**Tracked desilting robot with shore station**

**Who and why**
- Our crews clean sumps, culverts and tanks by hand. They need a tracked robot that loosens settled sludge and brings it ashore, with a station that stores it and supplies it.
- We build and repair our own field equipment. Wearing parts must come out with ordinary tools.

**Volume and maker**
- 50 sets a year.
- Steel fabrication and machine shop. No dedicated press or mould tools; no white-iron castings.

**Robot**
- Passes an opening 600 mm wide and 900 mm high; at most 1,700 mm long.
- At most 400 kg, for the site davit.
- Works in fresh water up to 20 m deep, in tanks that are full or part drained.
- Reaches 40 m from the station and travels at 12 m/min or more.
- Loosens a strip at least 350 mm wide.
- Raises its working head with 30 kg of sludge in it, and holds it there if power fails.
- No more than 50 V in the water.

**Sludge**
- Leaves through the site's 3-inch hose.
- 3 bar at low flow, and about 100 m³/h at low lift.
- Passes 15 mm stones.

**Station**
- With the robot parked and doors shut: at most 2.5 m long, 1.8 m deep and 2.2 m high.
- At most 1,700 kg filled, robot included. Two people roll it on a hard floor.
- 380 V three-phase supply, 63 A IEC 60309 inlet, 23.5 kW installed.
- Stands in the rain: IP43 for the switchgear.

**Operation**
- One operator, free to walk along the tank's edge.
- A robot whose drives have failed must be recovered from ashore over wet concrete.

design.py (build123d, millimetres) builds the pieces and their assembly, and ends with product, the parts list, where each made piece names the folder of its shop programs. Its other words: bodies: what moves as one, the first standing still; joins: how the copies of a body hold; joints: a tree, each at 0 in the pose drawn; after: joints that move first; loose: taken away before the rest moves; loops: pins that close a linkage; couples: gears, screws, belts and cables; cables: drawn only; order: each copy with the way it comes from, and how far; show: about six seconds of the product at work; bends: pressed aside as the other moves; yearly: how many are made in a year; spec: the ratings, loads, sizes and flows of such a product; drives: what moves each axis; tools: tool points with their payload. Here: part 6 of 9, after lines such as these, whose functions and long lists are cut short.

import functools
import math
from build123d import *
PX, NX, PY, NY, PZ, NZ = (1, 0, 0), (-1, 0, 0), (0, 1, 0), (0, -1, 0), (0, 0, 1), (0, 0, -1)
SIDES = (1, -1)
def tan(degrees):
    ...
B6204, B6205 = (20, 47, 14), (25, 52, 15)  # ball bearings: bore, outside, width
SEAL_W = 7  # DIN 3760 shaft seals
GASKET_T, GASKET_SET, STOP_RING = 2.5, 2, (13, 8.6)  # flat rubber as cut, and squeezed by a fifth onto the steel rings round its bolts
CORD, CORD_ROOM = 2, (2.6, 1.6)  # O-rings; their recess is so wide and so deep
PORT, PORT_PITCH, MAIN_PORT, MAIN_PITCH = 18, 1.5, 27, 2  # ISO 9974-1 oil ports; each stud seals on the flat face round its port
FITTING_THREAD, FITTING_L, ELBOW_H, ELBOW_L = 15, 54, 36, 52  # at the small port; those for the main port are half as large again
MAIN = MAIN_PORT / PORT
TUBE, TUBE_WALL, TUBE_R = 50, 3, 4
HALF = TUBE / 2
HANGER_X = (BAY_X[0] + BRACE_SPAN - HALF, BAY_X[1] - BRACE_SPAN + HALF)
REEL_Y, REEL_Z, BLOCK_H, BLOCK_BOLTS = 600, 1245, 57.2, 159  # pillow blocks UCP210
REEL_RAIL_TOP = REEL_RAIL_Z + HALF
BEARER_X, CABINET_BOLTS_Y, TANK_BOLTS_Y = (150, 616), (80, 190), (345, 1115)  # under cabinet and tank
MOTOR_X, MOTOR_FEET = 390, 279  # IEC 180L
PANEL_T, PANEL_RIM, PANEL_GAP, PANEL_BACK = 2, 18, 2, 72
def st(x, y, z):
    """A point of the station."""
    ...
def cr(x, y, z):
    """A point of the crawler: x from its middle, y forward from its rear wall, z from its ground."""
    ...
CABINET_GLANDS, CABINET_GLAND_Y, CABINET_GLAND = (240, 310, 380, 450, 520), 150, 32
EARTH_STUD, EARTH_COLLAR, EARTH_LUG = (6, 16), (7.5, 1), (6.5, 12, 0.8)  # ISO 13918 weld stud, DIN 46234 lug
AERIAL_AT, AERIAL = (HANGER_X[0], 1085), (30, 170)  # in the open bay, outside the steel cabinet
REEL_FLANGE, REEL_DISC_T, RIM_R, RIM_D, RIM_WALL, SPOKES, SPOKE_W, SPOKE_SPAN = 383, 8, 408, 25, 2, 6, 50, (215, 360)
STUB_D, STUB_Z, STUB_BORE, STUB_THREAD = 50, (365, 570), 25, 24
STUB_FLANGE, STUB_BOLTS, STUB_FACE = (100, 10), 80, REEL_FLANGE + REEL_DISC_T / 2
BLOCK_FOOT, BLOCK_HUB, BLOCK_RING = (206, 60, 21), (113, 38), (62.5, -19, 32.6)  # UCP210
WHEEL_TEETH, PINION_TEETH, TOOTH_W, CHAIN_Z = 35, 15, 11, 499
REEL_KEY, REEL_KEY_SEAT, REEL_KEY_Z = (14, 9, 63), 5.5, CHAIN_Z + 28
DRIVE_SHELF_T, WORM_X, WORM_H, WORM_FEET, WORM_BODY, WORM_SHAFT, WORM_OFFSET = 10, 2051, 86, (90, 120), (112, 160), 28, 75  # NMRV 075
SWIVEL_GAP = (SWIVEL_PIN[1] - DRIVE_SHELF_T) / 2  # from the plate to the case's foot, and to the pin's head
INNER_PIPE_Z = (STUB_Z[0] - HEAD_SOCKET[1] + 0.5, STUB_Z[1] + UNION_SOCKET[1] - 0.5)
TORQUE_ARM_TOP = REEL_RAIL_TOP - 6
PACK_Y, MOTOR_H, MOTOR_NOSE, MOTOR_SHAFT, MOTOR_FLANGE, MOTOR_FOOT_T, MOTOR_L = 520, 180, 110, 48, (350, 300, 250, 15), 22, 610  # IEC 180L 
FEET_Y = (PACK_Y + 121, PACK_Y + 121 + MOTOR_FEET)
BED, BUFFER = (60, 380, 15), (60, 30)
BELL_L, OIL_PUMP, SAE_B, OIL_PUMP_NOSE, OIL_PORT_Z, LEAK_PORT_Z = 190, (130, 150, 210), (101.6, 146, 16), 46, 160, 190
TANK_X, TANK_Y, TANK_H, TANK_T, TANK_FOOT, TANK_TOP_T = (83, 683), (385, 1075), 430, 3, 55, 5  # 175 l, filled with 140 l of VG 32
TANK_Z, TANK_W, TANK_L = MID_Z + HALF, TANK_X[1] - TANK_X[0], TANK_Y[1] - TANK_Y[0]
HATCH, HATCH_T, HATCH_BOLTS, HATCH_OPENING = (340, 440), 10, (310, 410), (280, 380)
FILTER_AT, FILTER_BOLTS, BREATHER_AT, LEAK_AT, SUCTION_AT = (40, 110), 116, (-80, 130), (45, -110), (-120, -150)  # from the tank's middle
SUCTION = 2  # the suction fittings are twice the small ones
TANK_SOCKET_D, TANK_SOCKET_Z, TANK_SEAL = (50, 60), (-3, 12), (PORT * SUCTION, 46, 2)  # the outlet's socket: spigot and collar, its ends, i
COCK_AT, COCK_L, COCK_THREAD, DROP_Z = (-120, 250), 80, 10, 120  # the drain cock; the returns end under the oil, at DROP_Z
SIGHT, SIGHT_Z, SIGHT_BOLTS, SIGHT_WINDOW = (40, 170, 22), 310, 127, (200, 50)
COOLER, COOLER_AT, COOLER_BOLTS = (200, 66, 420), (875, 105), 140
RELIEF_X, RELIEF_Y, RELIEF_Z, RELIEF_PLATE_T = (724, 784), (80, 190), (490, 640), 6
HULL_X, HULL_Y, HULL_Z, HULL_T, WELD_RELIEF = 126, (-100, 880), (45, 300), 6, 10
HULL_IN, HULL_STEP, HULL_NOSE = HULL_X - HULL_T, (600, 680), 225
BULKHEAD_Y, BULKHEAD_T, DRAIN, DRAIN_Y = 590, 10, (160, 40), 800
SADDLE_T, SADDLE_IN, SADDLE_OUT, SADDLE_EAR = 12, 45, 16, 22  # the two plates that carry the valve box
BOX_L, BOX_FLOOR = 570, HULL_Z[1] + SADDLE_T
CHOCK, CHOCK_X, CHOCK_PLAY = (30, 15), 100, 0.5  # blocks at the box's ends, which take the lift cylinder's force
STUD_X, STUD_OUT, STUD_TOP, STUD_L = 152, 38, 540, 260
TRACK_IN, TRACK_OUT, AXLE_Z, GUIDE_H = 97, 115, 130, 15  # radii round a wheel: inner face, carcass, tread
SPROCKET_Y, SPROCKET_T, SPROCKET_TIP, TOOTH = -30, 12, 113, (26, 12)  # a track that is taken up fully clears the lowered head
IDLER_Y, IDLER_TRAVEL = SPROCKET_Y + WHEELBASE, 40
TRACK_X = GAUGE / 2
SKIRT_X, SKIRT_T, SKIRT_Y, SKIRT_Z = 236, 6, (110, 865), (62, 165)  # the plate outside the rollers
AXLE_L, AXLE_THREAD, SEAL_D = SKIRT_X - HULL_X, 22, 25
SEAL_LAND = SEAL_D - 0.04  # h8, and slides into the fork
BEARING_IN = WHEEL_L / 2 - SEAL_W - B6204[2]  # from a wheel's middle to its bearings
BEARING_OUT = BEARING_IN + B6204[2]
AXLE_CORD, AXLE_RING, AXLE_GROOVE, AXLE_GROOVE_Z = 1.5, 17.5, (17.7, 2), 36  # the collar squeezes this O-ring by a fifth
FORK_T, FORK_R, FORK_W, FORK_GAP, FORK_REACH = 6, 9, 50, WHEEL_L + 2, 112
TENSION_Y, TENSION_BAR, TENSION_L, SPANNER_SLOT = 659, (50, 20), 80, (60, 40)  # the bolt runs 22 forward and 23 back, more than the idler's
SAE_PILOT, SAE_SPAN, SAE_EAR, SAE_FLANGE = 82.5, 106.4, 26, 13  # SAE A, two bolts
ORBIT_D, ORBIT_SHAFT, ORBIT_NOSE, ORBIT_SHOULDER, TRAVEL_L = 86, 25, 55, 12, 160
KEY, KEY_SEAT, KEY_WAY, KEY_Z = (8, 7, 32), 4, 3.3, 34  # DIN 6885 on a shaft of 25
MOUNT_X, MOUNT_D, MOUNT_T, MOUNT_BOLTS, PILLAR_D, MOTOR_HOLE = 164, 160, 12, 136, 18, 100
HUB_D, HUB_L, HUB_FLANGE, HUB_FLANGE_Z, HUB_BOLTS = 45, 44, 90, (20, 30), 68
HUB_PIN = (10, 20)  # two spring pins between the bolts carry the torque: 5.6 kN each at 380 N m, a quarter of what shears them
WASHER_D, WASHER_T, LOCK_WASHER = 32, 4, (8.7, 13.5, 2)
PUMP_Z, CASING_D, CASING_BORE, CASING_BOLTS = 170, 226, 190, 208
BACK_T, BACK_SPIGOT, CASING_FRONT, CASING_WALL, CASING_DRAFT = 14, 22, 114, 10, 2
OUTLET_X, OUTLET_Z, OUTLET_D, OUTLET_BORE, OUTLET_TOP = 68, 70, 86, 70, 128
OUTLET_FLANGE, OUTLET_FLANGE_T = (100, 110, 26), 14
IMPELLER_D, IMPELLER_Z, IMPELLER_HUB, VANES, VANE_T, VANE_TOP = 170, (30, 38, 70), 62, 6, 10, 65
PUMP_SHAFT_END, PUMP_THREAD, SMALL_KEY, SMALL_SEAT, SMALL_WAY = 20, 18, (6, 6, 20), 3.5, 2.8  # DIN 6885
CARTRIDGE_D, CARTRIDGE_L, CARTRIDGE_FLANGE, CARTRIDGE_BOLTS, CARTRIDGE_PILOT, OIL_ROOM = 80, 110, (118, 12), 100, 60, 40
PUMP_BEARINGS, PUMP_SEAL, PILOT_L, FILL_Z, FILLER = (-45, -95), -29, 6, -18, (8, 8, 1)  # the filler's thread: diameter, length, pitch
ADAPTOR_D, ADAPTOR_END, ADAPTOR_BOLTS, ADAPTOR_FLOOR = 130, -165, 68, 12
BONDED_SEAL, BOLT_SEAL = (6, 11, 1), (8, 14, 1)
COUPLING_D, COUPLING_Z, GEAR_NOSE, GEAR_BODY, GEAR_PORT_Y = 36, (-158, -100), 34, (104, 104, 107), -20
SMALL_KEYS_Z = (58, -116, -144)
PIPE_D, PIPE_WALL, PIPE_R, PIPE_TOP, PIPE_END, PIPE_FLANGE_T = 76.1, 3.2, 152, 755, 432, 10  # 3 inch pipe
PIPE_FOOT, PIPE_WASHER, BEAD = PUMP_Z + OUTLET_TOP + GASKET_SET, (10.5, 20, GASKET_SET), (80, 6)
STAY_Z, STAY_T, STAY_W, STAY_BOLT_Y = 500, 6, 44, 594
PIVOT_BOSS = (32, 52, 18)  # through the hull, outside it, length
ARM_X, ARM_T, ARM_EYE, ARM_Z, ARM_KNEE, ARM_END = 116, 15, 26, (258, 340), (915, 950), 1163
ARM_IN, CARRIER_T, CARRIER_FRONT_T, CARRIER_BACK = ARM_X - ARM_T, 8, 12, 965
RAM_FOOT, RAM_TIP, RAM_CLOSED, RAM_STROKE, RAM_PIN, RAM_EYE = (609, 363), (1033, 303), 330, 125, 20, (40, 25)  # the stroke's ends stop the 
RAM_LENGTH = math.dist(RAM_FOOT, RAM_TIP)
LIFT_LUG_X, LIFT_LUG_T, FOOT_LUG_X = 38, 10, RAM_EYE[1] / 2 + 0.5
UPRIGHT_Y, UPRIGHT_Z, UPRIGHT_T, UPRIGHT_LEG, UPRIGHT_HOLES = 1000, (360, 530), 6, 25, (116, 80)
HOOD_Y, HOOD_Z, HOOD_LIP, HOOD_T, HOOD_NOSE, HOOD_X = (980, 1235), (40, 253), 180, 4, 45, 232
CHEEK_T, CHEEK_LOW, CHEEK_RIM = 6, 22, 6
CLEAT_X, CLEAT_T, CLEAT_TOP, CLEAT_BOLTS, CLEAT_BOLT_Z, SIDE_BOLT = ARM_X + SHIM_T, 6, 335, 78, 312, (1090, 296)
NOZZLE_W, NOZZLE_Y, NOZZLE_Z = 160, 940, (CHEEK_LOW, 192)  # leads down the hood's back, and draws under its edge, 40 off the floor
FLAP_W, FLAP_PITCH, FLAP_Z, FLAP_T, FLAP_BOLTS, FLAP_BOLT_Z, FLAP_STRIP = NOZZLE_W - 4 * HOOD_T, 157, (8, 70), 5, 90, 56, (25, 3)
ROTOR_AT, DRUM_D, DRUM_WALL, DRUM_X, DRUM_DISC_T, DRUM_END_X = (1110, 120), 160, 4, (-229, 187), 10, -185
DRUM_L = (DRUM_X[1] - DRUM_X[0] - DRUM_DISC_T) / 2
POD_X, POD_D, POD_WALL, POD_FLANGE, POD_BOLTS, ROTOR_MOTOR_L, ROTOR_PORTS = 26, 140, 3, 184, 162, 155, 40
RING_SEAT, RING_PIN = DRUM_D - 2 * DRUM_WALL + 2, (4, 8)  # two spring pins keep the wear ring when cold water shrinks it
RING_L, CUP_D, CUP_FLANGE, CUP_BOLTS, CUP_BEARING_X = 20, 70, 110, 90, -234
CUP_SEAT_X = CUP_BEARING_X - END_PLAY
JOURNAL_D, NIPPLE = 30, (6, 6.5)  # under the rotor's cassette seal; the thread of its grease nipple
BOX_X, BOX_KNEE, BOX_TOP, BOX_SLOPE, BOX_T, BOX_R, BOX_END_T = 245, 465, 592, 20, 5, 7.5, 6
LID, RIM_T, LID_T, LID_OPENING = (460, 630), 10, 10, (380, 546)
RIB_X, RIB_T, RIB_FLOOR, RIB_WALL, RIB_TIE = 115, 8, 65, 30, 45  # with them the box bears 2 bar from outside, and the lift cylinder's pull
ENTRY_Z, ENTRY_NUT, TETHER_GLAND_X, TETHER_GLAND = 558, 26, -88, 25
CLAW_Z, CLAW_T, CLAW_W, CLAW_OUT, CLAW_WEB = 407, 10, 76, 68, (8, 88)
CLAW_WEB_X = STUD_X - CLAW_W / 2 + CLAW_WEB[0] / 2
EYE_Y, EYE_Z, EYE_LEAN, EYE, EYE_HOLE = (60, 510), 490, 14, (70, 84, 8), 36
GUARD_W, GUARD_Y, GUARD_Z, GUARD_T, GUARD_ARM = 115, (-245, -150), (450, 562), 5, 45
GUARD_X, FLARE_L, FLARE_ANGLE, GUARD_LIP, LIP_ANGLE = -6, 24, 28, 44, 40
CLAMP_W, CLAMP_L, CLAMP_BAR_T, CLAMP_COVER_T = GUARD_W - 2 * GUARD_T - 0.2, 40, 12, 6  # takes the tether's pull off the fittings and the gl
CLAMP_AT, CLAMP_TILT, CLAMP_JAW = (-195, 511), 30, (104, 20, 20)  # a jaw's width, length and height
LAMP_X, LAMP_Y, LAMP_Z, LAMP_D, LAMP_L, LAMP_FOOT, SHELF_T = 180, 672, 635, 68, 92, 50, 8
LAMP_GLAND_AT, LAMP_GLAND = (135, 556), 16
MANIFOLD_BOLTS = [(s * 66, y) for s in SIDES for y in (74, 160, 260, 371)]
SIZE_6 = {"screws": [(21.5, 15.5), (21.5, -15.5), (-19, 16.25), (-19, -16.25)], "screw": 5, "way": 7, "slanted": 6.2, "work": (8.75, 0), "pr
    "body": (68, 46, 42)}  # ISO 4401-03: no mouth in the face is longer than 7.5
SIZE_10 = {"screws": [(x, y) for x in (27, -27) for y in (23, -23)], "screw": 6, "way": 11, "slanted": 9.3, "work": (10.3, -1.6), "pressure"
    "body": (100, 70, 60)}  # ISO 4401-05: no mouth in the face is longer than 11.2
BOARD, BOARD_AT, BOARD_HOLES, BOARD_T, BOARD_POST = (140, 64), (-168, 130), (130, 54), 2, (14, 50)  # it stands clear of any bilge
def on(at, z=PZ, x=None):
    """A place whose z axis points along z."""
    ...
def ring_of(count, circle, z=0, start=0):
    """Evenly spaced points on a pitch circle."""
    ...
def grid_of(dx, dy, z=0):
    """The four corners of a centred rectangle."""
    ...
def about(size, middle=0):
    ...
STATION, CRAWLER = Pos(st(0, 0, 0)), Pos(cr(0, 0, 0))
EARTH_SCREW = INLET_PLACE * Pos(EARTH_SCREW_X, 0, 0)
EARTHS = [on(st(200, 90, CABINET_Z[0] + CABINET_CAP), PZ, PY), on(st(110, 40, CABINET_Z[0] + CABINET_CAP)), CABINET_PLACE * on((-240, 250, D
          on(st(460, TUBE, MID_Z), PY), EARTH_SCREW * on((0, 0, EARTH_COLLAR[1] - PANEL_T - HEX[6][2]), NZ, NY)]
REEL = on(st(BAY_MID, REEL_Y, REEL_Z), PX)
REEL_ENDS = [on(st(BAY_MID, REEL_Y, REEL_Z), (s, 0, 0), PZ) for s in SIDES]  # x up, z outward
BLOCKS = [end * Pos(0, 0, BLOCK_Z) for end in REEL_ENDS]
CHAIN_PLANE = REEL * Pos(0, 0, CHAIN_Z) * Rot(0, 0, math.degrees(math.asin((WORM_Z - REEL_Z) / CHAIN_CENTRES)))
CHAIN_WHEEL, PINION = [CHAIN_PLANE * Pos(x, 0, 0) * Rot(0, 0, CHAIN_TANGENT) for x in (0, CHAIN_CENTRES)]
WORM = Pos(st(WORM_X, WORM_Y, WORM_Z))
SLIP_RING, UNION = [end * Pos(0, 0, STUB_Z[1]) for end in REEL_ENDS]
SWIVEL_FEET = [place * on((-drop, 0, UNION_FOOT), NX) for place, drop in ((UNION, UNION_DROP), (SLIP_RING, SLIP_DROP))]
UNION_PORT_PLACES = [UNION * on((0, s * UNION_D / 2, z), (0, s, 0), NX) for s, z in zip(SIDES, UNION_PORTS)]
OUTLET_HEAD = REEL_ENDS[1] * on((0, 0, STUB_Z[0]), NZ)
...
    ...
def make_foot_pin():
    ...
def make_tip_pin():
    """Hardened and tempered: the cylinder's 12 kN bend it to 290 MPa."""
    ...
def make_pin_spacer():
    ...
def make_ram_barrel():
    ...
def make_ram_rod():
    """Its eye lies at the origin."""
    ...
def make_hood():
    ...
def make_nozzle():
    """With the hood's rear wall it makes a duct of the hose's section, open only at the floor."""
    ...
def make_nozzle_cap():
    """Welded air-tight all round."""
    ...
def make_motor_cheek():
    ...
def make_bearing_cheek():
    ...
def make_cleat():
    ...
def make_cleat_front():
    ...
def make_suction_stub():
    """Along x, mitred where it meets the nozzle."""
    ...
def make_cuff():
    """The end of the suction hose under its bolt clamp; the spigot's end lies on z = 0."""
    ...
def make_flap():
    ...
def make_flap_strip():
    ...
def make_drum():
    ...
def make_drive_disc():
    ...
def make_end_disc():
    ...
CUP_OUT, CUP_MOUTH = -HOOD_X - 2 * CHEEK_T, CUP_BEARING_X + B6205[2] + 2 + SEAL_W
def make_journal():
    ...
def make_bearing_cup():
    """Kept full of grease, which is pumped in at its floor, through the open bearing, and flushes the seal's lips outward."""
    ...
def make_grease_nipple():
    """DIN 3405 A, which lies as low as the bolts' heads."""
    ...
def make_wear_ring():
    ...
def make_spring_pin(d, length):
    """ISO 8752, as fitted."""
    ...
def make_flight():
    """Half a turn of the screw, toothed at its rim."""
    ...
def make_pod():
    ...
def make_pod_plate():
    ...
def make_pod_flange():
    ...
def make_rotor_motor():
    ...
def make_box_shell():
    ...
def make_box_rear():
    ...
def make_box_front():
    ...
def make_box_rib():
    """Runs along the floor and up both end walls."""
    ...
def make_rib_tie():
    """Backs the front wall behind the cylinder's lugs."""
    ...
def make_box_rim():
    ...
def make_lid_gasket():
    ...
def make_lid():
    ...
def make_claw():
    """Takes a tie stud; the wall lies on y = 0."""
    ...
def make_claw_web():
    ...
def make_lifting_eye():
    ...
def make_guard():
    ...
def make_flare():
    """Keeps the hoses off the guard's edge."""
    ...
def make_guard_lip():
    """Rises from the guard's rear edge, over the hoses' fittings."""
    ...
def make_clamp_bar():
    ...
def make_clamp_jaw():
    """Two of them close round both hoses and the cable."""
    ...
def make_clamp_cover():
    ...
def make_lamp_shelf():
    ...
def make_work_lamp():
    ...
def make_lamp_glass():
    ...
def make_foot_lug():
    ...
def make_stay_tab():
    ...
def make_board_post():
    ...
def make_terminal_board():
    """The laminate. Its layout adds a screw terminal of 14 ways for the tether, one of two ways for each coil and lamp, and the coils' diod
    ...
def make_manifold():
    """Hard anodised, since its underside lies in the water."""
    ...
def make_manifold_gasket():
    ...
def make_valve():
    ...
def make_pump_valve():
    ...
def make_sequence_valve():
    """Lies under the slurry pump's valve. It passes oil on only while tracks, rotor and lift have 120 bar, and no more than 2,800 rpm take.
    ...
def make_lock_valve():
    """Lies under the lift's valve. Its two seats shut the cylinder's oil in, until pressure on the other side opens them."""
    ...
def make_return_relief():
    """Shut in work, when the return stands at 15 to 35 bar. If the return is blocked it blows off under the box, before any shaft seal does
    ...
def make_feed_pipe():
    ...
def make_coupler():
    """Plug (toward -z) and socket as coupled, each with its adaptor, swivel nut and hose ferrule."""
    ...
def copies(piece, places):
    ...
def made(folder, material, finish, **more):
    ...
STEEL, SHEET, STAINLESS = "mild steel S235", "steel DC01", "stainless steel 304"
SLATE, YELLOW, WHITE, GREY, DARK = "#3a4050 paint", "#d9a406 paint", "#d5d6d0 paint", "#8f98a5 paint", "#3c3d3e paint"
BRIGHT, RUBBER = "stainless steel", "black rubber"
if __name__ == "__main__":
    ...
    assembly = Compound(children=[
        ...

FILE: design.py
        *copies(make_nut(6), [place * Pos(0, 0, EARTH_COLLAR[1] + EARTH_LUG[2]) for place in EARTHS] + [EARTH_SCREW * on((0, 0, -PANEL_T), NZ)]),  # Earth nut
        on(st(*AERIAL_AT, REEL_RAIL_TOP)) * make_aerial(),  # Aerial-1
        *copies(make_reel_disc(), [end * Pos(0, 0, REEL_FLANGE) for end in REEL_ENDS]),  # Reel disc
        *copies(make_reel_rim(), [end * Pos(0, 0, REEL_FLANGE) for end in REEL_ENDS]),  # Reel rim
        REEL * make_reel_core(),  # Reel core-1
        CHAIN_WHEEL * Pos(0, 0, -CHAIN_Z) * make_drive_stub(),  # Drive stub-1
        REEL_ENDS[1] * make_oil_stub(),  # Oil stub-1
        *copies(make_stub_flange(), [end * Pos(0, 0, STUB_FACE) for end in REEL_ENDS]),  # Stub flange
        *copies(make_bolt(8, 20), [end * Pos(p) for end in REEL_ENDS for p in ring_of(6, STUB_BOLTS, STUB_FACE + STUB_FLANGE[1])]),  # Stub bolt
        REEL * make_tether(),  # Tether-1
        *copies(make_pillow_block(), BLOCKS),  # Pillow block
        *copies(make_block_ring(), BLOCKS),  # Block ring
        *copies(make_set_screw(10, 10), [place * on((STUB_D / 2 + 10, 0, BLOCK_RING[2] - 8), PX) for place in BLOCKS]),  # Ring screw
        *copies(make_bolt(16, 90), [place * on((BLOCK_FOOT[2] - BLOCK_H, y, 0), PX) for place in BLOCKS for y in about(BLOCK_BOLTS)]),  # Block bolt
        *copies(make_nut(16), [place * on((-BLOCK_H - TUBE, y, 0), NX) for place in BLOCKS for y in about(BLOCK_BOLTS)]),  # Block nut
        CHAIN_WHEEL * Pos(STUB_D / 2 - REEL_KEY_SEAT, 0, REEL_KEY_Z - CHAIN_Z) * make_key(*REEL_KEY),  # Reel key-1
        CHAIN_WHEEL * make_chain_wheel(),  # Chain wheel-1
        PINION * make_pinion(),  # Pinion-1
        *copies(make_set_screw(8, 12), [CHAIN_WHEEL * on((STUB_D / 2 - REEL_KEY_SEAT + REEL_KEY[1] + 12, 0, 20), PX), PINION * on((WORM_SHAFT / 2 + 15, 0, 20), PX)]),  # Sprocket screw
        CHAIN_PLANE * make_reel_chain(),  # Reel chain-1
        STATION * Pos(0, 0, REEL_RAIL_TOP) * make_drive_shelf(),  # Drive shelf-1
        STATION * Pos(DRIVE_BAY_X[0], 0, 0) * make_chain_screen(),  # Chain screen-1
        TRAY * make_chain_tray(),  # Chain tray-1
        WORM * make_worm_motor(),  # Reel motor-1
        PINION * make_worm_shaft(),  # Reel motor shaft-1
        *copies(make_bolt(10, 25), [WORM * on(p, NZ) for p in grid_of(*WORM_FEET, -WORM_H - DRIVE_SHELF_T)]),  # Reel motor bolt
        on(st(HANGER_X[0] - HALF, REEL_Y, TORQUE_ARM_TOP)) * make_torque_arm(),  # Torque arm-1
        UNION * make_union_case(),  # Union case-1
        UNION * make_union_core(),  # Union core-1
        REEL_ENDS[1] * Pos(0, 0, INNER_PIPE_Z[0]) * make_inner_pipe(),  # Inner pipe-1
        OUTLET_HEAD * make_outlet_head(),  # Outlet head-1
        SLIP_RING * make_slip_ring_case(),  # Slip ring case-1
        SLIP_RING * make_slip_ring_core(),  # Slip ring core-1
        *copies(make_swivel_bush(), [foot * Pos(0, 0, SWIVEL_GAP) for foot in SWIVEL_FEET]),  # Swivel bush
        *copies(make_swivel_pin(), SWIVEL_FEET),  # Swivel bolt
        *copies(make_bed(), [on(st(x, sum(FEET_Y) / 2, TUBE)) for x in about(MOTOR_FEET, MOTOR_X)]),  # Bed
        *copies(make_buffer(), BUFFERS),  # Buffer
        PACK * make_main_motor(),  # Main motor-1
        PACK * make_main_shaft(),  # Main shaft-1
        *copies(make_nut(12), [place * Pos(0, 0, BUFFER[1] + MOTOR_FOOT_T) for place in BUFFERS]),  # Spindle nut
        PACK * make_bell(),  # Bell housing-1
        *copies(make_bolt(16, 35), [PACK * on(p, NZ) for p in ring_of(4, MOTOR_FLANGE[1], -MOTOR_FLANGE[3], 45)]),  # Bell bolt
        PACK * make_jaw_coupling(),  # Jaw coupling-1
        OIL_PUMP_PLACE * make_oil_pump(),  # Oil pump-1
        OIL_PUMP_PLACE * make_oil_pump_shaft(),  # Oil pump shaft-1
        *copies(make_bolt(12, 35), [OIL_PUMP_PLACE * Pos(p) for p in ring_of(2, SAE_B[1], SAE_B[2])]),  # Oil pump bolt
        TANK * make_tank_shell(),  # Tank shell-1
        TANK * Rot(0, 0, 180) * Pos(0, TANK_L / 2, 0) * make_tank_end(),  # Tank end-1
        TANK * Pos(0, TANK_L / 2, 0) * make_rear_tank_end(),  # Rear tank end-1
        SIGHT_PLACE * make_sight_gauge(),  # Sight gauge-1
        *copies(make_nut(10), [SIGHT_PLACE * on((0, y, -TANK_T), NZ) for y in about(SIGHT_BOLTS)]),  # Bracket nut
        DRAIN_COCK * make_ball_valve(CABINET_GLAND, COCK_THREAD, 90),  # Drain cock-1
        DRAIN_COCK * on((0, 0, -TANK_T), NZ) * make_thin_nut(CABINET_GLAND),  # Gland nut-9
        *copies(make_tank_foot(), [on(st(x, y - s * TANK_T, TANK_Z), PZ, (-s, 0, 0)) for y, s in zip(TANK_Y, SIDES) for x in BEARER_X]),  # Tank foot
        TANK * Pos(0, -50, TANK_T) * make_baffle(),  # Baffle-1
        TANK * Pos(0, 0, TANK_H) * make_tank_top(),  # Tank top-1
        *copies(make_bolt(6, 12), [on(st(x, y, TANK_Z + TANK_T)) for y in TANK_BOLTS_Y for x in BEARER_X]),  # Cabinet bolt
        HATCH_PLACE * make_hatch_gasket(),  # Hatch gasket-1
        HATCH_PLACE * Pos(0, 0, -HATCH_T) * make_hatch_ring(),  # Hatch ring-1
        HATCH_PLACE * Pos(0, 0, GASKET_SET) * make_hatch(),  # Hatch-1
        *copies(make_elbow(), LEAK_PORTS),  # Leak elbow
        *copies(make_bolt(8, 20), [ON_HATCH * Pos(p) for p in HATCH_HOLES] + [ON_HATCH * Pos(FILTER_AT[0], y, 10) for y in about(FILTER_BOLTS, FILTER_AT[1])]),  # Hatch bolt
        ON_HATCH * Pos(*FILTER_AT) * make_return_filter(),  # Return filter-1
        BREATHER * make_breather(),  # Breather-1
        TANK * Pos(*SUCTION_AT) * make_tank_socket(),  # Tank socket-1
        TANK_OUTLET * TURNED_OVER * make_washer(*TANK_SEAL),  # Tank seal-1
        TANK * Pos(*SUCTION_AT, TANK_SOCKET_Z[1]) * make_strainer(),  # Strainer-1
        TANK_OUTLET * make_ball_valve(PORT * SUCTION, FITTING_THREAD * SUCTION, 0),  # Suction valve-1
        SUCTION_TAIL * make_fitting(SUCTION),  # Suction fitting-1
        SUCTION_PORT * make_elbow(SUCTION),  # Suction elbow-1
        STATION * Pos(0, 0, TORQUE_ARM_TOP) * make_cooler_shelf(),  # Cooler shelf-1
        COOLER_PLACE * make_cooler(),  # Cooler-1
        *copies(make_bolt(8, 20), [COOLER_PLACE * on((x, 0, -DRIVE_SHELF_T), NZ) for x in about(COOLER_BOLTS)]),  # Hatch bolt
        RELIEF * make_relief_plate(),  # Relief plate-1
        RELIEF * make_relief_block(),  # Relief block-1
        *copies(make_bolt(10, 20), [RELIEF * on((-25, y, -RELIEF_PLATE_T), NZ) for y in about(100)]),  # Relief bolt
        *copies(make_elbow(MAIN), [PRESSURE_PORT, RELIEF * RELIEF_PORTS[0]]),  # Station elbow
        *copies(make_fitting(MAIN), [*OUTLET_HEAD_PORTS, *UNION_PORT_PLACES, *COOLER_PORTS[:2], FILTER_PORT, RELIEF * RELIEF_PORTS[1], RELIEF * RELIEF_PORTS[2], COOLER_PORTS[2]]),  # Station fitting
        *copies(make_hull_side(), [CRAWLER * Pos(s * (HULL_X - HULL_T / 2), 0, 0) for s in SIDES]),  # Hull side
        CRAWLER * Pos(0, 0, HULL_Z[0]) * make_hull_floor(),  # Hull floor-1
        CRAWLER * Pos(0, HULL_Y[0] + 2 * HULL_T, 0) * make_stern(),  # Stern-1
        CRAWLER * Pos(0, BULKHEAD_Y, 0) * make_bulkhead(),  # Bulkhead-1
        *copies(make_saddle(), SADDLES),  # Saddle
        *copies(make_chock(), [saddle * Pos(s * CHOCK_X, CHOCK_PLAY, SADDLE_T) for saddle in SADDLES for s in SIDES]),  # Chock
        *copies(make_pivot_boss(), PIVOTS),  # Pivot boss
        *copies(make_stud(), [stud * Pos(0, 0, STUD_TOP - HULL_Z[1]) for stud in STUDS]),  # Tie stud
        *copies(make_nut(16), [stud * TURNED_OVER for stud in STUDS]),  # Stud nut
        *copies(make_pillar(), [motor * Pos(p) for motor in TRAVEL_MOTORS for p in ring_of(4, MOUNT_BOLTS, HULL_X - MOUNT_X, 45)]),  # Pillar
        *copies(make_tension_bar(), [axle_place(HULL_X, TENSION_Y, AXLE_Z, s) for s in SIDES]),  # Tension bar
        *copies(make_motor_plate(), TRAVEL_MOTORS),  # Motor plate
        *copies(make_travel_motor(), TRAVEL_MOTORS),  # Travel motor
        *copies(make_orbit_shaft(), TRAVEL_MOTORS),  # Travel shaft
        *copies(make_cap_screw(12, 25), [motor * on(p, NZ) for motor in TRAVEL_MOTORS for p in ring_of(2, SAE_SPAN, -SAE_FLANGE, 90)]),  # Travel motor screw
        *copies(make_bolt(10, 25), [motor * Pos(p) for motor in TRAVEL_MOTORS for p in ring_of(4, MOUNT_BOLTS, MOUNT_T, 45)]),  # Pillar bolt
        *copies(make_fitting(), TRAVEL_PORTS),  # Travel fitting
        *copies(make_key(*KEY), [motor * Pos(ORBIT_SHAFT / 2 - KEY_SEAT, 0, KEY_Z) for motor in TRAVEL_MOTORS]),  # Sprocket key
        *copies(make_drive_hub(), [motor * Pos(0, 0, ORBIT_SHOULDER) for motor in TRAVEL_MOTORS]),  # Sprocket hub
        *copies(make_sprocket(), [motor * Pos(0, 0, TRACK_X - MOUNT_X - SPROCKET_T / 2) for motor in TRAVEL_MOTORS]),  # Sprocket
        *copies(make_bolt(8, 20), [motor * Pos(p) for motor in TRAVEL_MOTORS for p in ring_of(4, HUB_BOLTS, ORBIT_SHOULDER + HUB_FLANGE_Z[1], 45)]),  # Sprocket bolt
        *copies(make_spring_pin(*HUB_PIN), [motor * on(p, NZ) for motor in TRAVEL_MOTORS for p in ring_of(2, HUB_BOLTS, ORBIT_SHOULDER + HUB_FLANGE_Z[1], 90)]),  # Hub pin
        *copies(make_end_washer(), [motor * Pos(0, 0, ORBIT_SHOULDER + HUB_L) for motor in TRAVEL_MOTORS]),  # End washer
        *copies(make_washer(*LOCK_WASHER), [motor * Pos(0, 0, ORBIT_SHOULDER + HUB_L + WASHER_T) for motor in TRAVEL_MOTORS]),  # Lock washer
        *copies(make_bolt(8, 20), [motor * Pos(0, 0, ORBIT_SHOULDER + HUB_L + WASHER_T + LOCK_WASHER[2]) for motor in TRAVEL_MOTORS]),  # Hub bolt
        *copies(make_track_roller(), ROAD_WHEELS),  # Track roller
        *copies(make_idler(), IDLERS),  # Idler
        *copies(make_outer_ring(B6204), [wheel * side * Pos(0, 0, BEARING_IN) for side in (Pos(), TURNED_OVER) for wheel in WHEELS]),  # Wheel bearing outer
        *copies(make_inner_ring(B6204), [wheel * side * Pos(0, 0, BEARING_IN) for side in (Pos(), TURNED_OVER) for wheel in WHEELS]),  # Wheel bearing inner
        *copies(make_mud_seal(SEAL_D, B6204[1]), WHEEL_SEALS),  # Wheel seal
        *copies(make_seal_sleeve(SEAL_D, B6204[1]), WHEEL_SEALS),  # Seal sleeve
        *copies(make_bearing_spacer(), [wheel * Pos(0, 0, -BEARING_IN) for wheel in WHEELS]),  # Bearing spacer
        *copies(make_axle(), WHEELS),  # Axle
        *copies(make_o_ring(AXLE_RING, AXLE_CORD), [wheel * Pos(0, 0, AXLE_GROOVE_Z) for wheel in WHEELS]),  # Axle ring
        *copies(make_axle_collar(), [wheel * Pos(0, 0, BEARING_OUT) for wheel in WHEELS]),  # Axle collar
        *copies(make_idler_fork(), IDLERS),  # Idler fork
        *copies(make_bolt(16, TENSION_L), [idler * on((-FORK_REACH - FORK_T - TENSION_L, 0, 0), NX) for idler in IDLERS]),  # Tension bolt
        *copies(make_nut(16), [idler * on((TENSION_Y - TENSION_BAR[1] / 2 - IDLER_Y, 0, 0), NX) for idler in IDLERS]),  # Tension nut
        *copies(make_track_plate(), [CRAWLER * Pos(s * (SKIRT_X + SKIRT_T / 2), 0, 0) for s in SIDES]),  # Track plate
        *copies(make_bolt(12, 25), [wheel * on((0, 0, HULL_IN - TRACK_X), NZ) for wheel in WHEELS]),  # Inner axle bolt
        *copies(make_bolt(12, 25), [wheel * Pos(0, 0, SKIRT_X + SKIRT_T - TRACK_X) for wheel in WHEELS] + [axle_place(SKIRT_X + SKIRT_T, TENSION_Y, AXLE_Z, s) for s in SIDES]),  # Outer axle bolt
        *copies(make_track(), [on(cr(s * TRACK_X, SPROCKET_Y, AXLE_Z), PX) for s in SIDES]),  # Track
        PUMP * make_back_plate(),  # Back plate-1
        PUMP * make_cartridge(),  # Cartridge-1
        PUMP * on((0, -CARTRIDGE_D / 2, FILL_Z), NY) * make_set_screw(*FILLER[:2]),  # Filler screw-1
        PUMP * Pos(0, 0, CORD_ROOM[1] / 2) * make_o_ring(CARTRIDGE_PILOT),  # Cartridge ring-1
        PUMP * Pos(0, 0, CORD_ROOM[1] / 2 - CARTRIDGE_L) * make_o_ring(B6205[1]),  # Adaptor ring-1
        PUMP_MOTOR * Pos(0, 0, CORD_ROOM[1] / 2) * make_o_ring(SAE_PILOT),  # Motor ring-1
        *copies(make_bolt(8, 20), [PUMP * on(p, NZ) for p in ring_of(4, CARTRIDGE_BOLTS, -CARTRIDGE_FLANGE[1], 45)]),  # Cartridge bolt
        PUMP * Pos(0, 0, PUMP_SEAL) * make_shaft_seal(SEAL_LAND, 47),  # Pump lip seal-1
        *copies(make_outer_ring(B6205), [PUMP * Pos(0, 0, z) for z in PUMP_BEARINGS]),  # Pump bearing outer
        *copies(make_inner_ring(B6205), [PUMP * Pos(0, 0, z) for z in PUMP_BEARINGS]),  # Pump bearing inner
        PUMP * make_pump_shaft(),  # Pump shaft-1
        *copies(make_key(*SMALL_KEY), [PUMP * Pos(PUMP_SHAFT_END / 2 - SMALL_SEAT, 0, z) for z in SMALL_KEYS_Z]),  # Pump key

        PUMP * make_motor_adaptor(),  # Motor adaptor-1
        *copies(make_washer(*BONDED_SEAL), [PUMP * on(p, NZ) for p in ring_of(4, ADAPTOR_BOLTS, -CARTRIDGE_L - ADAPTOR_FLOOR, 45)]),  # Bonded seal
        *copies(make_cap_screw(6, 25), [PUMP * on(p, NZ) for p in ring_of(4, ADAPTOR_BOLTS, -CARTRIDGE_L - ADAPTOR_FLOOR - BONDED_SEAL[2], 45)]),  # Adaptor screw
        PUMP * Pos(0, 0, COUPLING_Z[0]) * make_coupling(),  # Coupling-1
        PUMP_MOTOR * make_pump_motor(),  # Pump motor-1
        PUMP_MOTOR * make_pump_motor_shaft(),  # Pump motor shaft-1
        *copies(make_cap_screw(10, 25), [PUMP_MOTOR * on(p, NZ) for p in ring_of(2, SAE_SPAN, -SAE_FLANGE, 90)]),  # Pump motor screw
        *copies(make_pipe_union(), PUMP_PORTS),  # Pump fitting
        *copies(make_motor_pipe(), MOTOR_PIPES),  # Motor pipe
        PUMP * make_seal_seat(),  # Seal seat-1
        PUMP * make_seal_head(),  # Seal head-1
        PUMP * make_impeller(),  # Impeller-1
        PUMP * Pos(0, 0, IMPELLER_Z[2]) * make_end_washer(),  # End washer-3
        PUMP * Pos(0, 0, IMPELLER_Z[2] + WASHER_T) * make_washer(*LOCK_WASHER),  # Lock washer-3
        PUMP * Pos(0, 0, IMPELLER_Z[2] + WASHER_T + LOCK_WASHER[2]) * make_bolt(8, 20),  # Hub bolt-3
        PUMP * Pos(0, 0, BACK_T) * make_casing_gasket(),  # Casing gasket-1
        PUMP * make_casing(),  # Casing-1
        *copies(make_bolt(8, 40), [PUMP * on(p, NZ) for p in ring_of(6, CASING_BOLTS, -BULKHEAD_T)]),  # Casing bolt
        OUTLET * Pos(0, 0, -GASKET_SET) * make_pipe_gasket(),  # Pipe gasket-1
        *copies(make_washer(*PIPE_WASHER), [OUTLET * Pos(p) for p in ring_of(2, OUTLET_FLANGE[1], -GASKET_SET)]),  # Pipe washer
        on(cr(OUTLET_X, PIPE_END + 2, PIPE_TOP), PY) * make_hose_bead(),  # Hose bead-1
        OUTLET * make_pipe_flange(),  # Pipe flange-1
        OUTLET * Pos(0, 0, 3) * make_discharge_pipe(),  # Discharge pipe-1
        OUTLET * Pos(0, 0, STAY_Z - PIPE_FOOT) * make_pipe_stay(),  # Pipe stay-1
        *copies(make_bolt(10, 25), [OUTLET * Pos(p) for p in ring_of(2, OUTLET_FLANGE[1], PIPE_FLANGE_T)]),  # Pillar bolt
        on(cr(OUTLET_X, STAY_BOLT_Y, STAY_Z + STAY_T)) * make_bolt(8, 16),  # Stay bolt-1
        *copies(make_arm(), [CRAWLER * Pos(s * (ARM_X - ARM_T / 2), 0, 0) for s in SIDES]),  # Arm
        CRAWLER * Pos(0, 0, ARM_Z[0]) * make_carrier_floor(),  # Carrier floor-1
        CRAWLER * Pos(0, ARM_END, 0) * make_carrier_front(),  # Carrier front-1
        *copies(make_lift_lug(), [CRAWLER * Pos(s * (LIFT_LUG_X + LIFT_LUG_T / 2), 0, 0) for s in SIDES]),  # Lift lug
        CRAWLER * Pos(0, UPRIGHT_Y, 0) * make_upright(),  # Upright-1
        *copies(make_pivot_bush(), PIVOTS),  # Pivot bush
        *copies(make_pivot_pin(), PIVOTS),  # Pivot pin
        *copies(make_end_washer(), [pivot * Pos(0, 0, PIVOT_BOSS[2]) for pivot in PIVOTS] + [pin * side * Pos(0, 0, half) for pin, half in RAM_PINS for side in (Pos(), TURNED_OVER)]),  # End washer
        *copies(make_bolt(8, 16), [pivot * Pos(0, 0, PIVOT_BOSS[2] + WASHER_T) for pivot in PIVOTS] + [pin * side * Pos(0, 0, half + WASHER_T) for pin, half in RAM_PINS for side in (Pos(), TURNED_OVER)]),  # Pin bolt
        RAM * make_ram_barrel(),  # Lift barrel-1
        RAM * Pos(0, 0, RAM_LENGTH) * make_ram_rod(),  # Lift rod-1
        *copies(make_elbow(), RAM_PORT_PLACES),  # Lift elbow
        RAM_PINS[0][0] * make_foot_pin(),  # Foot pin-1
        RAM_PINS[1][0] * make_tip_pin(),  # Tip pin-1
        *copies(make_pin_spacer(), [axle_place(FOOT_LUG_X, *RAM_TIP, s) for s in SIDES]),  # Pin spacer
        CRAWLER * make_hood(),  # Hood-1
        CRAWLER * Pos(HOOD_X, 0, 0) * make_motor_cheek(),  # Motor cheek-1
        CRAWLER * Pos(-HOOD_X - CHEEK_T, 0, 0) * make_bearing_cheek(),  # Bearing cheek-1
        *copies(make_cleat(), [CRAWLER * Pos(s * (CLEAT_X + CLEAT_T / 2), 0, 0) for s in SIDES]),  # Cleat
        *copies(make_shim(), [on(cr(s * ARM_X, *SIDE_BOLT), (s, 0, 0), PZ) for s in SIDES]),  # Shim
        CRAWLER * Pos(0, ARM_END, 0) * make_cleat_front(),  # Cleat front-1
        CRAWLER * make_nozzle(),  # Nozzle-1
        CRAWLER * Pos(0, 0, NOZZLE_Z[1]) * make_nozzle_cap(),  # Nozzle cap-1
        SUCTION_STUB * make_suction_stub(),  # Suction stub-1
        *copies(make_cuff(), CUFFS),  # Suction cuff
        *copies(make_bolt(12, 20), [on(cr(k * CLEAT_BOLTS, ARM_END + CARRIER_T, CLEAT_BOLT_Z), PY) for k in (-1, 0, 1)] + [axle_place(CLEAT_X + CLEAT_T, *SIDE_BOLT, s) for s in SIDES]),  # Hood bolt
        *copies(make_flap(), [CRAWLER * Pos(x, y, 0) for x, y in FLAPS]),  # Skirt
        *copies(make_flap_strip(), [CRAWLER * Pos(x, y - FLAP_T, 0) for x, y in FLAPS]),  # Skirt strip
        *copies(make_nut(6), [on(cr(x, y + HOOD_T, z), PY) for x, y, z in FLAP_HOLES]),  # Skirt nut
        *copies(make_bolt(6, 20), [on(cr(x, y - FLAP_T - FLAP_STRIP[1], z), NY) for x, y, z in FLAP_HOLES]),  # Skirt bolt
        *copies(make_drum(), [ROTOR * Pos(0, 0, z) for z in (DRUM_X[0], DRUM_X[1] - DRUM_L)]),  # Drum
        ROTOR * Pos(0, 0, DRUM_X[0] + DRUM_L) * make_drive_disc(),  # Drive disc-1
        ROTOR * Pos(0, 0, DRUM_END_X) * make_end_disc(),  # End disc-1
        ROTOR * make_journal(),  # Journal-1
        *copies(make_flight(), FLIGHTS),  # Flight
        ROTOR_MOTOR * Pos(0, 0, ORBIT_SHOULDER) * make_drive_hub(),  # Rotor hub-1
        *copies(make_bolt(8, 20), [ROTOR_MOTOR * on(p, NZ) for p in ring_of(4, HUB_BOLTS, ORBIT_SHOULDER + HUB_FLANGE_Z[0], 45)]),  # Rotor hub bolt
        *copies(make_spring_pin(*HUB_PIN), [ROTOR_MOTOR * Pos(p) for p in ring_of(2, HUB_BOLTS, ORBIT_SHOULDER + HUB_FLANGE_Z[0], 90)]),  # Hub pin
        ROTOR * Pos(0, 0, DRUM_X[1] - RING_L) * make_wear_ring(),  # Wear ring-1
        *copies(make_spring_pin(*RING_PIN), [ROTOR * on((s * (DRUM_D / 2 - RING_PIN[1] - 0.1), 0, DRUM_X[1] - RING_L / 2), (s, 0, 0)) for s in SIDES]),  # Ring pin
        ROTOR * Pos(0, 0, POD_X) * make_pod(),  # Pod-1
        ROTOR_MOTOR * make_pod_plate(),  # Pod plate-1
        ROTOR * Pos(0, 0, HOOD_X + CHEEK_T) * make_pod_flange(),  # Pod flange-1
        ROTOR_MOTOR * make_rotor_motor(),  # Rotor motor-1
        ROTOR_MOTOR * make_orbit_shaft(),  # Rotor shaft-1
        ROTOR_MOTOR * Pos(ORBIT_SHAFT / 2 - KEY_SEAT, 0, KEY_Z) * make_key(*KEY),  # Rotor key-1
        *copies(make_cap_screw(12, 25), [ROTOR_MOTOR * on(p, NZ) for p in ring_of(2, SAE_SPAN, -SAE_FLANGE, 90)]),  # Rotor motor screw
        *copies(make_angle_adaptor(), ROTOR_PORT_PLACES),  # Rotor elbow
        *copies(make_hose_end(), ROTOR_TAILS),  # Rotor tail
        ROTOR * make_bearing_cup(),  # Bearing cup-1
        ROTOR * Pos(0, 0, CUP_SEAT_X) * make_outer_ring(B6205),  # Rotor bearing outer-1
        ROTOR * Pos(0, 0, CUP_SEAT_X) * make_inner_ring(B6205),  # Rotor bearing inner-1
        ROTOR * Pos(0, 0, CUP_MOUTH - SEAL_W) * make_mud_seal(JOURNAL_D, B6205[1]),  # Rotor seal-1
        ROTOR * Pos(0, 0, CUP_MOUTH - SEAL_W) * make_seal_sleeve(JOURNAL_D, B6205[1]),  # Rotor sleeve-1
        ROTOR * on((0, 0, CUP_OUT), NZ) * make_grease_nipple(),  # Grease nipple-1
        *copies(make_bolt(6, 12), [ROTOR * Pos(p) for p in ring_of(6, POD_BOLTS, -CUP_OUT, 45)] + [ROTOR * on(p, NZ) for p in ring_of(4, CUP_BOLTS, CUP_OUT, 45)]),  # Cheek bolt
        CRAWLER * make_box_shell(),  # Box shell-1
        CRAWLER * Pos(0, BOX_END_T, 0) * make_box_rear(),  # Box rear-1
        CRAWLER * Pos(0, BOX_L, 0) * make_box_front(),  # Box front-1
        RIM * make_box_rim(),  # Box rim-1
        *copies(make_box_rib(), [CRAWLER * Pos(s * RIB_X, BOX_L / 2, 0) for s in SIDES]),  # Box rib
        CRAWLER * Pos(0, BOX_L - BOX_END_T, RAM_FOOT[1]) * make_rib_tie(),  # Rib tie-1
        *copies(make_stop_ring(), [MANIFOLD * Pos(x, y, -GASKET_SET) for x, y in MANIFOLD_BOLTS] + [RIM * Pos(x, y, RIM_T) for x, y, _ in LID_HOLES]),  # Stop ring
        *copies(make_stop_ring(), [HATCH_PLACE * Pos(p) for p in HATCH_HOLES]),  # Stop ring
        *copies(make_claw(), [stud * on((0, -STUD_OUT, CLAW_Z - HULL_Z[1] + CLAW_T * (s < 0)), (0, 0, s), (s, 0, 0)) for stud, s in zip(STUDS, 2 * SIDES)]),  # Claw
        *copies(make_claw_web(), [saddle * Pos(s * CLAW_WEB_X, 0, CLAW_Z + CLAW_T - HULL_Z[1]) for saddle in SADDLES for s in SIDES]),  # Claw web
        *copies(make_lifting_eye(), [on(cr(s * (BOX_X - (EYE_Z - BOX_KNEE) * tan(BOX_SLOPE)), y, EYE_Z), PZ, (s, 0, 0)) * Rot(0, EYE_LEAN, 0) for s in SIDES for y in EYE_Y]),  # Lifting eye
        GUARD * make_guard(),  # Guard-1
        *copies(make_flare(), [GUARD * on((0, GUARD_Y[0], GUARD_Z[1] - GUARD_W / 2), NY) * Rot(0, 0, angle) * Pos(0, GUARD_W / 2 - 0.5, 0) * Rot(90 - FLARE_ANGLE, 0, 0) for angle in (-90, 0, 90)]),  # Flare
        GUARD * Pos(0, GUARD_Y[1], GUARD_Z[1]) * Rot(LIP_ANGLE, 0, 0) * make_guard_lip(),  # Guard lip-1
        CLAMP * Pos(0, 0, CLAMP_JAW[2]) * make_clamp_bar(),  # Clamp bar-1
        *copies(make_clamp_jaw(), [CLAMP, CLAMP * TURNED_OVER]),  # Clamp jaw
        CLAMP * Pos(0, 0, -CLAMP_JAW[2] - CLAMP_COVER_T) * make_clamp_cover(),  # Clamp cover-1
        CLAMP * on((0, 0, -CLAMP_JAW[2] - CLAMP_COVER_T), NZ) * make_bolt(10, 55),  # Clamp bolt-1
        *copies(make_lamp_shelf(), [lamp * Pos(0, BOX_L - LAMP_Y, -LAMP_FOOT) for lamp in LAMPS]),  # Lamp shelf
        *copies(make_foot_lug(), [CRAWLER * Pos(s * (FOOT_LUG_X + LIFT_LUG_T / 2), 0, 0) for s in SIDES]),  # Foot lug
        CRAWLER * Pos(OUTLET_X, 0, STAY_Z) * make_stay_tab(),  # Stay tab-1
        *copies(make_board_post(), [BOARD_PLACE * Pos(p) for p in grid_of(*BOARD_HOLES, -BOARD_POST[1])]),  # Board post
        MANIFOLD * Pos(0, 0, -GASKET_SET) * make_manifold_gasket(),  # Manifold gasket-1
        MANIFOLD * make_manifold(),  # Manifold-1
        *copies(make_washer(*BOLT_SEAL), [on(cr(x, y, BOX_FLOOR), NZ) for x, y in MANIFOLD_BOLTS]),  # Manifold seal
        *copies(make_bolt(8, 20), [on(cr(x, y, BOX_FLOOR - BOLT_SEAL[2]), NZ) for x, y in MANIFOLD_BOLTS]),  # Manifold bolt
        VALVES[0] * make_sequence_valve(),  # Sequence valve-1
        PUMP_VALVE * make_pump_valve(),  # Pump valve-1
        *copies(make_valve(), VALVES[1:3]),  # Track valve
        VALVES[3] * make_valve(),  # Rotor valve-1
        VALVES[4] * make_lock_valve(),  # Lock valve-1
        LIFT_VALVE * make_valve(),  # Valve-1
        MANIFOLD * RETURN_PORT * make_return_relief(),  # Return relief-1
        *copies(make_cap_screw(6, 120), [PUMP_VALVE * Pos(*at, SIZE_10["body"][2]) for at in SIZE_10["screws"]]),  # Pump valve screw
        *copies(make_cap_screw(5, 50), [valve * Pos(*at, SIZE_6["body"][2]) for valve in VALVES[1:4] for at in SIZE_6["screws"]]),  # Valve screw
        *copies(make_cap_screw(5, 90), [LIFT_VALVE * Pos(*at, SIZE_6["body"][2]) for at in SIZE_6["screws"]]),  # Lift valve screw
        *copies(make_fitting(), [MANIFOLD * port for port in FLOOR_PORTS + SIDE_PORTS] + EXITS),  # Box fitting
        *copies(make_pipe_union(), [MANIFOLD * port for port in MAIN_WORK_PORTS + FEED_PORTS]),  # Pump fitting
        *copies(make_fitting(MAIN), ENTRIES),  # Main fitting
        *copies(make_plug(MAIN_PORT), [MANIFOLD * port for port in PLUG_PORTS]),  # Gallery plug
        *copies(make_bulkhead_tail(), [place * INSIDE_WALL for place in EXITS]),  # Bulkhead tail
        LEAK_PORTS[1] * on((0, 0, -HATCH_T), NZ) * make_bulkhead_tail(),  # Bulkhead tail-5
        *copies(make_entry_union(), [place * INSIDE_WALL for place in ENTRIES]),  # Main tail
        *copies(make_feed_pipe(), FEED_PIPES),  # Feed pipe
        TETHER_ENTRY * make_gland(TETHER_GLAND, 12),  # Tether gland-1
        TETHER_ENTRY * INSIDE_WALL * make_thin_nut(TETHER_GLAND),  # Tether gland nut-1
        *copies(make_gland(LAMP_GLAND, 12), LAMP_EXITS),  # Lamp gland
        *copies(make_thin_nut(LAMP_GLAND), [place * INSIDE_WALL for place in LAMP_EXITS]),  # Lamp gland nut
        BOARD_PLACE * make_terminal_board(),  # Terminal board-1
        *copies(make_pan_screw(4, 10), [BOARD_PLACE * Pos(p) for p in grid_of(*BOARD_HOLES, BOARD_T)]),  # Board screw
        RIM * Pos(0, 0, RIM_T) * make_lid_gasket(),  # Lid gasket-1
        RIM * Pos(0, 0, RIM_T + GASKET_SET) * make_lid(),  # Lid-1
        *copies(make_bolt(8, 30), [RIM * Pos(x, y, RIM_T + GASKET_SET + LID_T) for x, y, _ in LID_HOLES]),  # Lid bolt
        *copies(make_nut(16), [stud * Pos(0, 0, CLAW_Z + CLAW_T - HULL_Z[1]) for stud in STUDS]),  # Stud nut
        *copies(make_work_lamp(), LAMPS),  # Work lamp
        *copies(make_lamp_glass(), LAMPS),  # Lamp glass
        *copies(make_bolt(8, 20), [lamp * on((0, 0, -LAMP_FOOT - SHELF_T), NZ) for lamp in LAMPS]),  # Manifold bolt
        *copies(make_coupler(), [COUPLERS[0], COUPLERS[1] * TURNED_OVER]),  # Coupler
    ])

product = {
    "name": "Tracked desilting robot with shore station",
    "yearly": 50,
    # some standard parts recur in other places under the name of their first use
    "pieces": {
        "Sill": made("sill", STEEL, SLATE),
        "Front top rail": made("front_top_rail", STEEL, SLATE),
        "Rear top rail": made("rear_top_rail", STEEL, SLATE),
        "Beam sleeve": made("beam_sleeve", STEEL, SLATE),
        "Block sleeve": made("block_sleeve", STEEL, SLATE),
        "Corner post": made("corner_post", STEEL, SLATE),
        "Inner post": made("inner_post", STEEL, SLATE),
        "Hanger": made("hanger", STEEL, SLATE),
        "Brace": made("brace", STEEL, SLATE),
        "Gusset": made("gusset", STEEL, SLATE),
        "Front rail": made("front_rail", STEEL, SLATE),
        "Rear rail": made("rear_rail", STEEL, SLATE),
        "Rear hanger": made("rear_hanger", STEEL, SLATE),
        "Rear tie": made("rear_tie", STEEL, SLATE),
        "Cross tube": made("cross_tube", STEEL, SLATE),
        "Shelf tube": made("shelf_tube", STEEL, SLATE),
        "Bearer": made("bearer", STEEL, SLATE),
        "Bearer boss": made("bearer_boss", STEEL, SLATE),
        "Reel rail": made("reel_rail", STEEL, SLATE),
        "Tab": made("tab", STEEL, SLATE),
        "Lifting lug": made("lifting_lug", STEEL, SLATE),
        "Castor pad": made("castor_pad", STEEL, SLATE),
        "Deck": made("deck", STEEL, SLATE),
        "Roof rib": made("roof_rib", STEEL, SLATE),
        "Roof": made("roof", STEEL, SLATE),
        "Roof beam": made("roof_beam", STEEL, SLATE),
        "Beam end": made("beam_end", STEEL, SLATE),
        "Gauge panel": made("gauge_panel", SHEET, YELLOW),
        "Vent panel": made("vent_panel", SHEET, YELLOW),
        "Fan panel": made("fan_panel", SHEET, YELLOW),
        "Inlet panel": made("inlet_panel", SHEET, YELLOW),
        "Tank panel": made("tank_panel", SHEET, YELLOW),
        "Drive panel": made("drive_panel", SHEET, YELLOW),
        "Side panel": made("side_panel", SHEET, YELLOW),
        "Ramp": made("ramp", STEEL, SLATE),
        "Ramp rib": made("ramp_rib", STEEL, SLATE),
        "Ramp tube": made("ramp_tube", STEEL, SLATE),
        "Catch pin": made("catch_pin", STEEL, SLATE),
        "Ramp lug": made("ramp_lug", STEEL, SLATE),
        "Ramp seat": made("ramp_seat", STEEL, SLATE),
        "Chain ear": made("chain_ear", STEEL, SLATE),
        "Roller ear": made("roller_ear", STEEL, SLATE),
        "Roller bracket": made("roller_bracket", STEEL, SLATE),
        "Shim": made("shim", STAINLESS, BRIGHT),
        "Locker floor": made("locker_floor", STEEL, SLATE),
        "Locker wall": made("locker_wall", STEEL, SLATE),
        "Keeper": made("keeper", STEEL, SLATE),
        "Locker door": made("locker_door", SHEET, YELLOW),
        "Cabinet wall": made("cabinet_wall", SHEET, WHITE),
        "Cabinet top": made("cabinet_top", SHEET, WHITE),
        "Cabinet floor": made("cabinet_floor", SHEET, WHITE),
        "Cabinet front": made("cabinet_front", SHEET, WHITE),
        "Cabinet lip": made("cabinet_lip", SHEET, WHITE),
        "Cabinet door": made("cabinet_door", SHEET, WHITE),
        "Loom strip": made("loom_strip", SHEET, WHITE),
        "Short loom strip": made("short_loom_strip", SHEET, WHITE),
        "Boss": made("boss", STEEL, WHITE),
        "Mounting plate": made("mounting_plate", "galvanised steel DX51D", "zinc steel"),
        "Reel disc": made("reel_disc", STEEL, SLATE),
        "Reel rim": made("reel_rim", STEEL, SLATE),
        "Reel core": made("reel_core", STEEL, SLATE),
        "Drive stub": made("drive_stub", STEEL, SLATE),
        "Oil stub": made("oil_stub", STEEL, SLATE),
        "Stub flange": made("stub_flange", STEEL, SLATE),
        "Drive shelf": made("drive_shelf", STEEL, SLATE),
        "Chain screen": made("chain_screen", STEEL, SLATE),
        "Chain tray": made("chain_tray", STEEL, SLATE),
        "Inner pipe": made("inner_pipe", STAINLESS, BRIGHT),
        "Torque arm": made("torque_arm", STEEL, SLATE),
        "Bed": made("bed", STEEL, SLATE),
        "Tank shell": made("tank_shell", STEEL, SLATE),
        "Tank socket": made("tank_socket", STEEL, SLATE),
        "Tank end": made("tank_end", STEEL, SLATE),
        "Rear tank end": made("rear_tank_end", STEEL, SLATE),
        "Tank foot": made("tank_foot", STEEL, SLATE),
        "Baffle": made("baffle", STEEL, SLATE),
        "Tank top": made("tank_top", STEEL, SLATE),
        "Hatch ring": made("hatch_ring", STEEL, SLATE),
        "Hatch": made("hatch", STEEL, SLATE),
        "Cooler shelf": made("cooler_shelf", STEEL, SLATE),
        "Relief plate": made("relief_plate", STEEL, SLATE),
        "Hatch gasket": made("hatch_gasket", "rubber NBR", RUBBER),
        "Hull side": made("hull_side", STAINLESS, GREY),
        "Hull floor": made("hull_floor", STAINLESS, GREY),
        "Stern": made("stern", STAINLESS, GREY),
        "Bulkhead": made("bulkhead", STAINLESS, GREY),
        "Saddle": made("saddle", STAINLESS, GREY),
        "Chock": made("chock", STAINLESS, GREY),
        "Pivot boss": made("pivot_boss", STAINLESS, GREY),
        "Pillar": made("pillar", STAINLESS, GREY),
        "Tension bar": made("tension_bar", STAINLESS, GREY),
        "Track plate": made("track_plate", STAINLESS, GREY),
        "Motor plate": made("motor_plate", STAINLESS, GREY),
        "Sprocket hub": made("sprocket_hub", "stainless steel 420", BRIGHT),
        "End washer": made("end_washer", STAINLESS, BRIGHT),
        "Track roller": made("track_roller", STAINLESS, BRIGHT),
        "Idler": made("idler", STAINLESS, BRIGHT),
        "Bearing spacer": made("bearing_spacer", STAINLESS, BRIGHT),
        "Axle": made("axle", STAINLESS, BRIGHT),
        "Axle collar": made("axle_collar", STAINLESS, BRIGHT),
        "Idler fork": made("idler_fork", STAINLESS, BRIGHT),
        "Sprocket": made("sprocket", "alloy steel 42CrMo4", DARK),
        "Back plate": made("back_plate", STAINLESS, BRIGHT),
        "Cartridge": made("cartridge", STAINLESS, BRIGHT),
        "Pump shaft": made("pump_shaft", STAINLESS, BRIGHT),
        "Motor adaptor": made("motor_adaptor", STAINLESS, BRIGHT),
        "Coupling": made("coupling", STAINLESS, BRIGHT),
        "Pipe flange": made("pipe_flange", STAINLESS, DARK),
        "Discharge pipe": made("discharge_pipe", STAINLESS, DARK),
        "Pipe stay": made("pipe_stay", STAINLESS, DARK),
        "Hose bead": made("hose_bead", STAINLESS, DARK),
        "Impeller": made("impeller", "alloy steel 42CrMo4", DARK),
        "Casing": made("casing", "alloy steel 42CrMo4", DARK),
        "Casing gasket": made("casing_gasket", "rubber NBR", RUBBER),
        "Pipe gasket": made("pipe_gasket", "rubber NBR", RUBBER),

        "Arm": made("arm", STAINLESS, GREY),
        "Carrier floor": made("carrier_floor", STAINLESS, GREY),
        "Carrier front": made("carrier_front", STAINLESS, GREY),
        "Lift lug": made("lift_lug", STAINLESS, GREY),
        "Upright": made("upright", STAINLESS, GREY),
        "Hood": made("hood", STAINLESS, GREY),
        "Motor cheek": made("motor_cheek", STAINLESS, GREY),
        "Bearing cheek": made("bearing_cheek", STAINLESS, GREY),
        "Cleat": made("cleat", STAINLESS, GREY),
        "Cleat front": made("cleat_front", STAINLESS, GREY),
        "Nozzle": made("nozzle", STAINLESS, GREY),
        "Nozzle cap": made("nozzle_cap", STAINLESS, GREY),
        "Suction stub": made("suction_stub", STAINLESS, GREY),
        "Drum": made("drum", STAINLESS, GREY),
        "Drive disc": made("drive_disc", STAINLESS, GREY),
        "End disc": made("end_disc", STAINLESS, GREY),
        "Journal": made("journal", STAINLESS, GREY),
        "Flight": made("flight", STAINLESS, GREY),
        "Pod": made("pod", STAINLESS, GREY),
        "Pod plate": made("pod_plate", STAINLESS, GREY),
        "Pod flange": made("pod_flange", STAINLESS, GREY),
        "Pivot pin": made("pivot_pin", STAINLESS, BRIGHT),
        "Foot pin": made("foot_pin", STAINLESS, BRIGHT),
        "Pin spacer": made("pin_spacer", STAINLESS, BRIGHT),
        "Skirt strip": made("skirt_strip", STAINLESS, BRIGHT),
        "Bearing cup": made("bearing_cup", STAINLESS, BRIGHT),
        "Tip pin": made("tip_pin", "stainless steel 420", BRIGHT),
        "Skirt": made("skirt", "rubber NBR", RUBBER),
        "Wear ring": made("wear_ring", "acetal (POM)", "white plastic"),
        "Box shell": made("box_shell", STAINLESS, GREY),
        "Box rear": made("box_rear", STAINLESS, GREY),
        "Box front": made("box_front", STAINLESS, GREY),
        "Box rim": made("box_rim", STAINLESS, GREY),
        "Box rib": made("box_rib", STAINLESS, GREY),
        "Rib tie": made("rib_tie", STAINLESS, GREY),
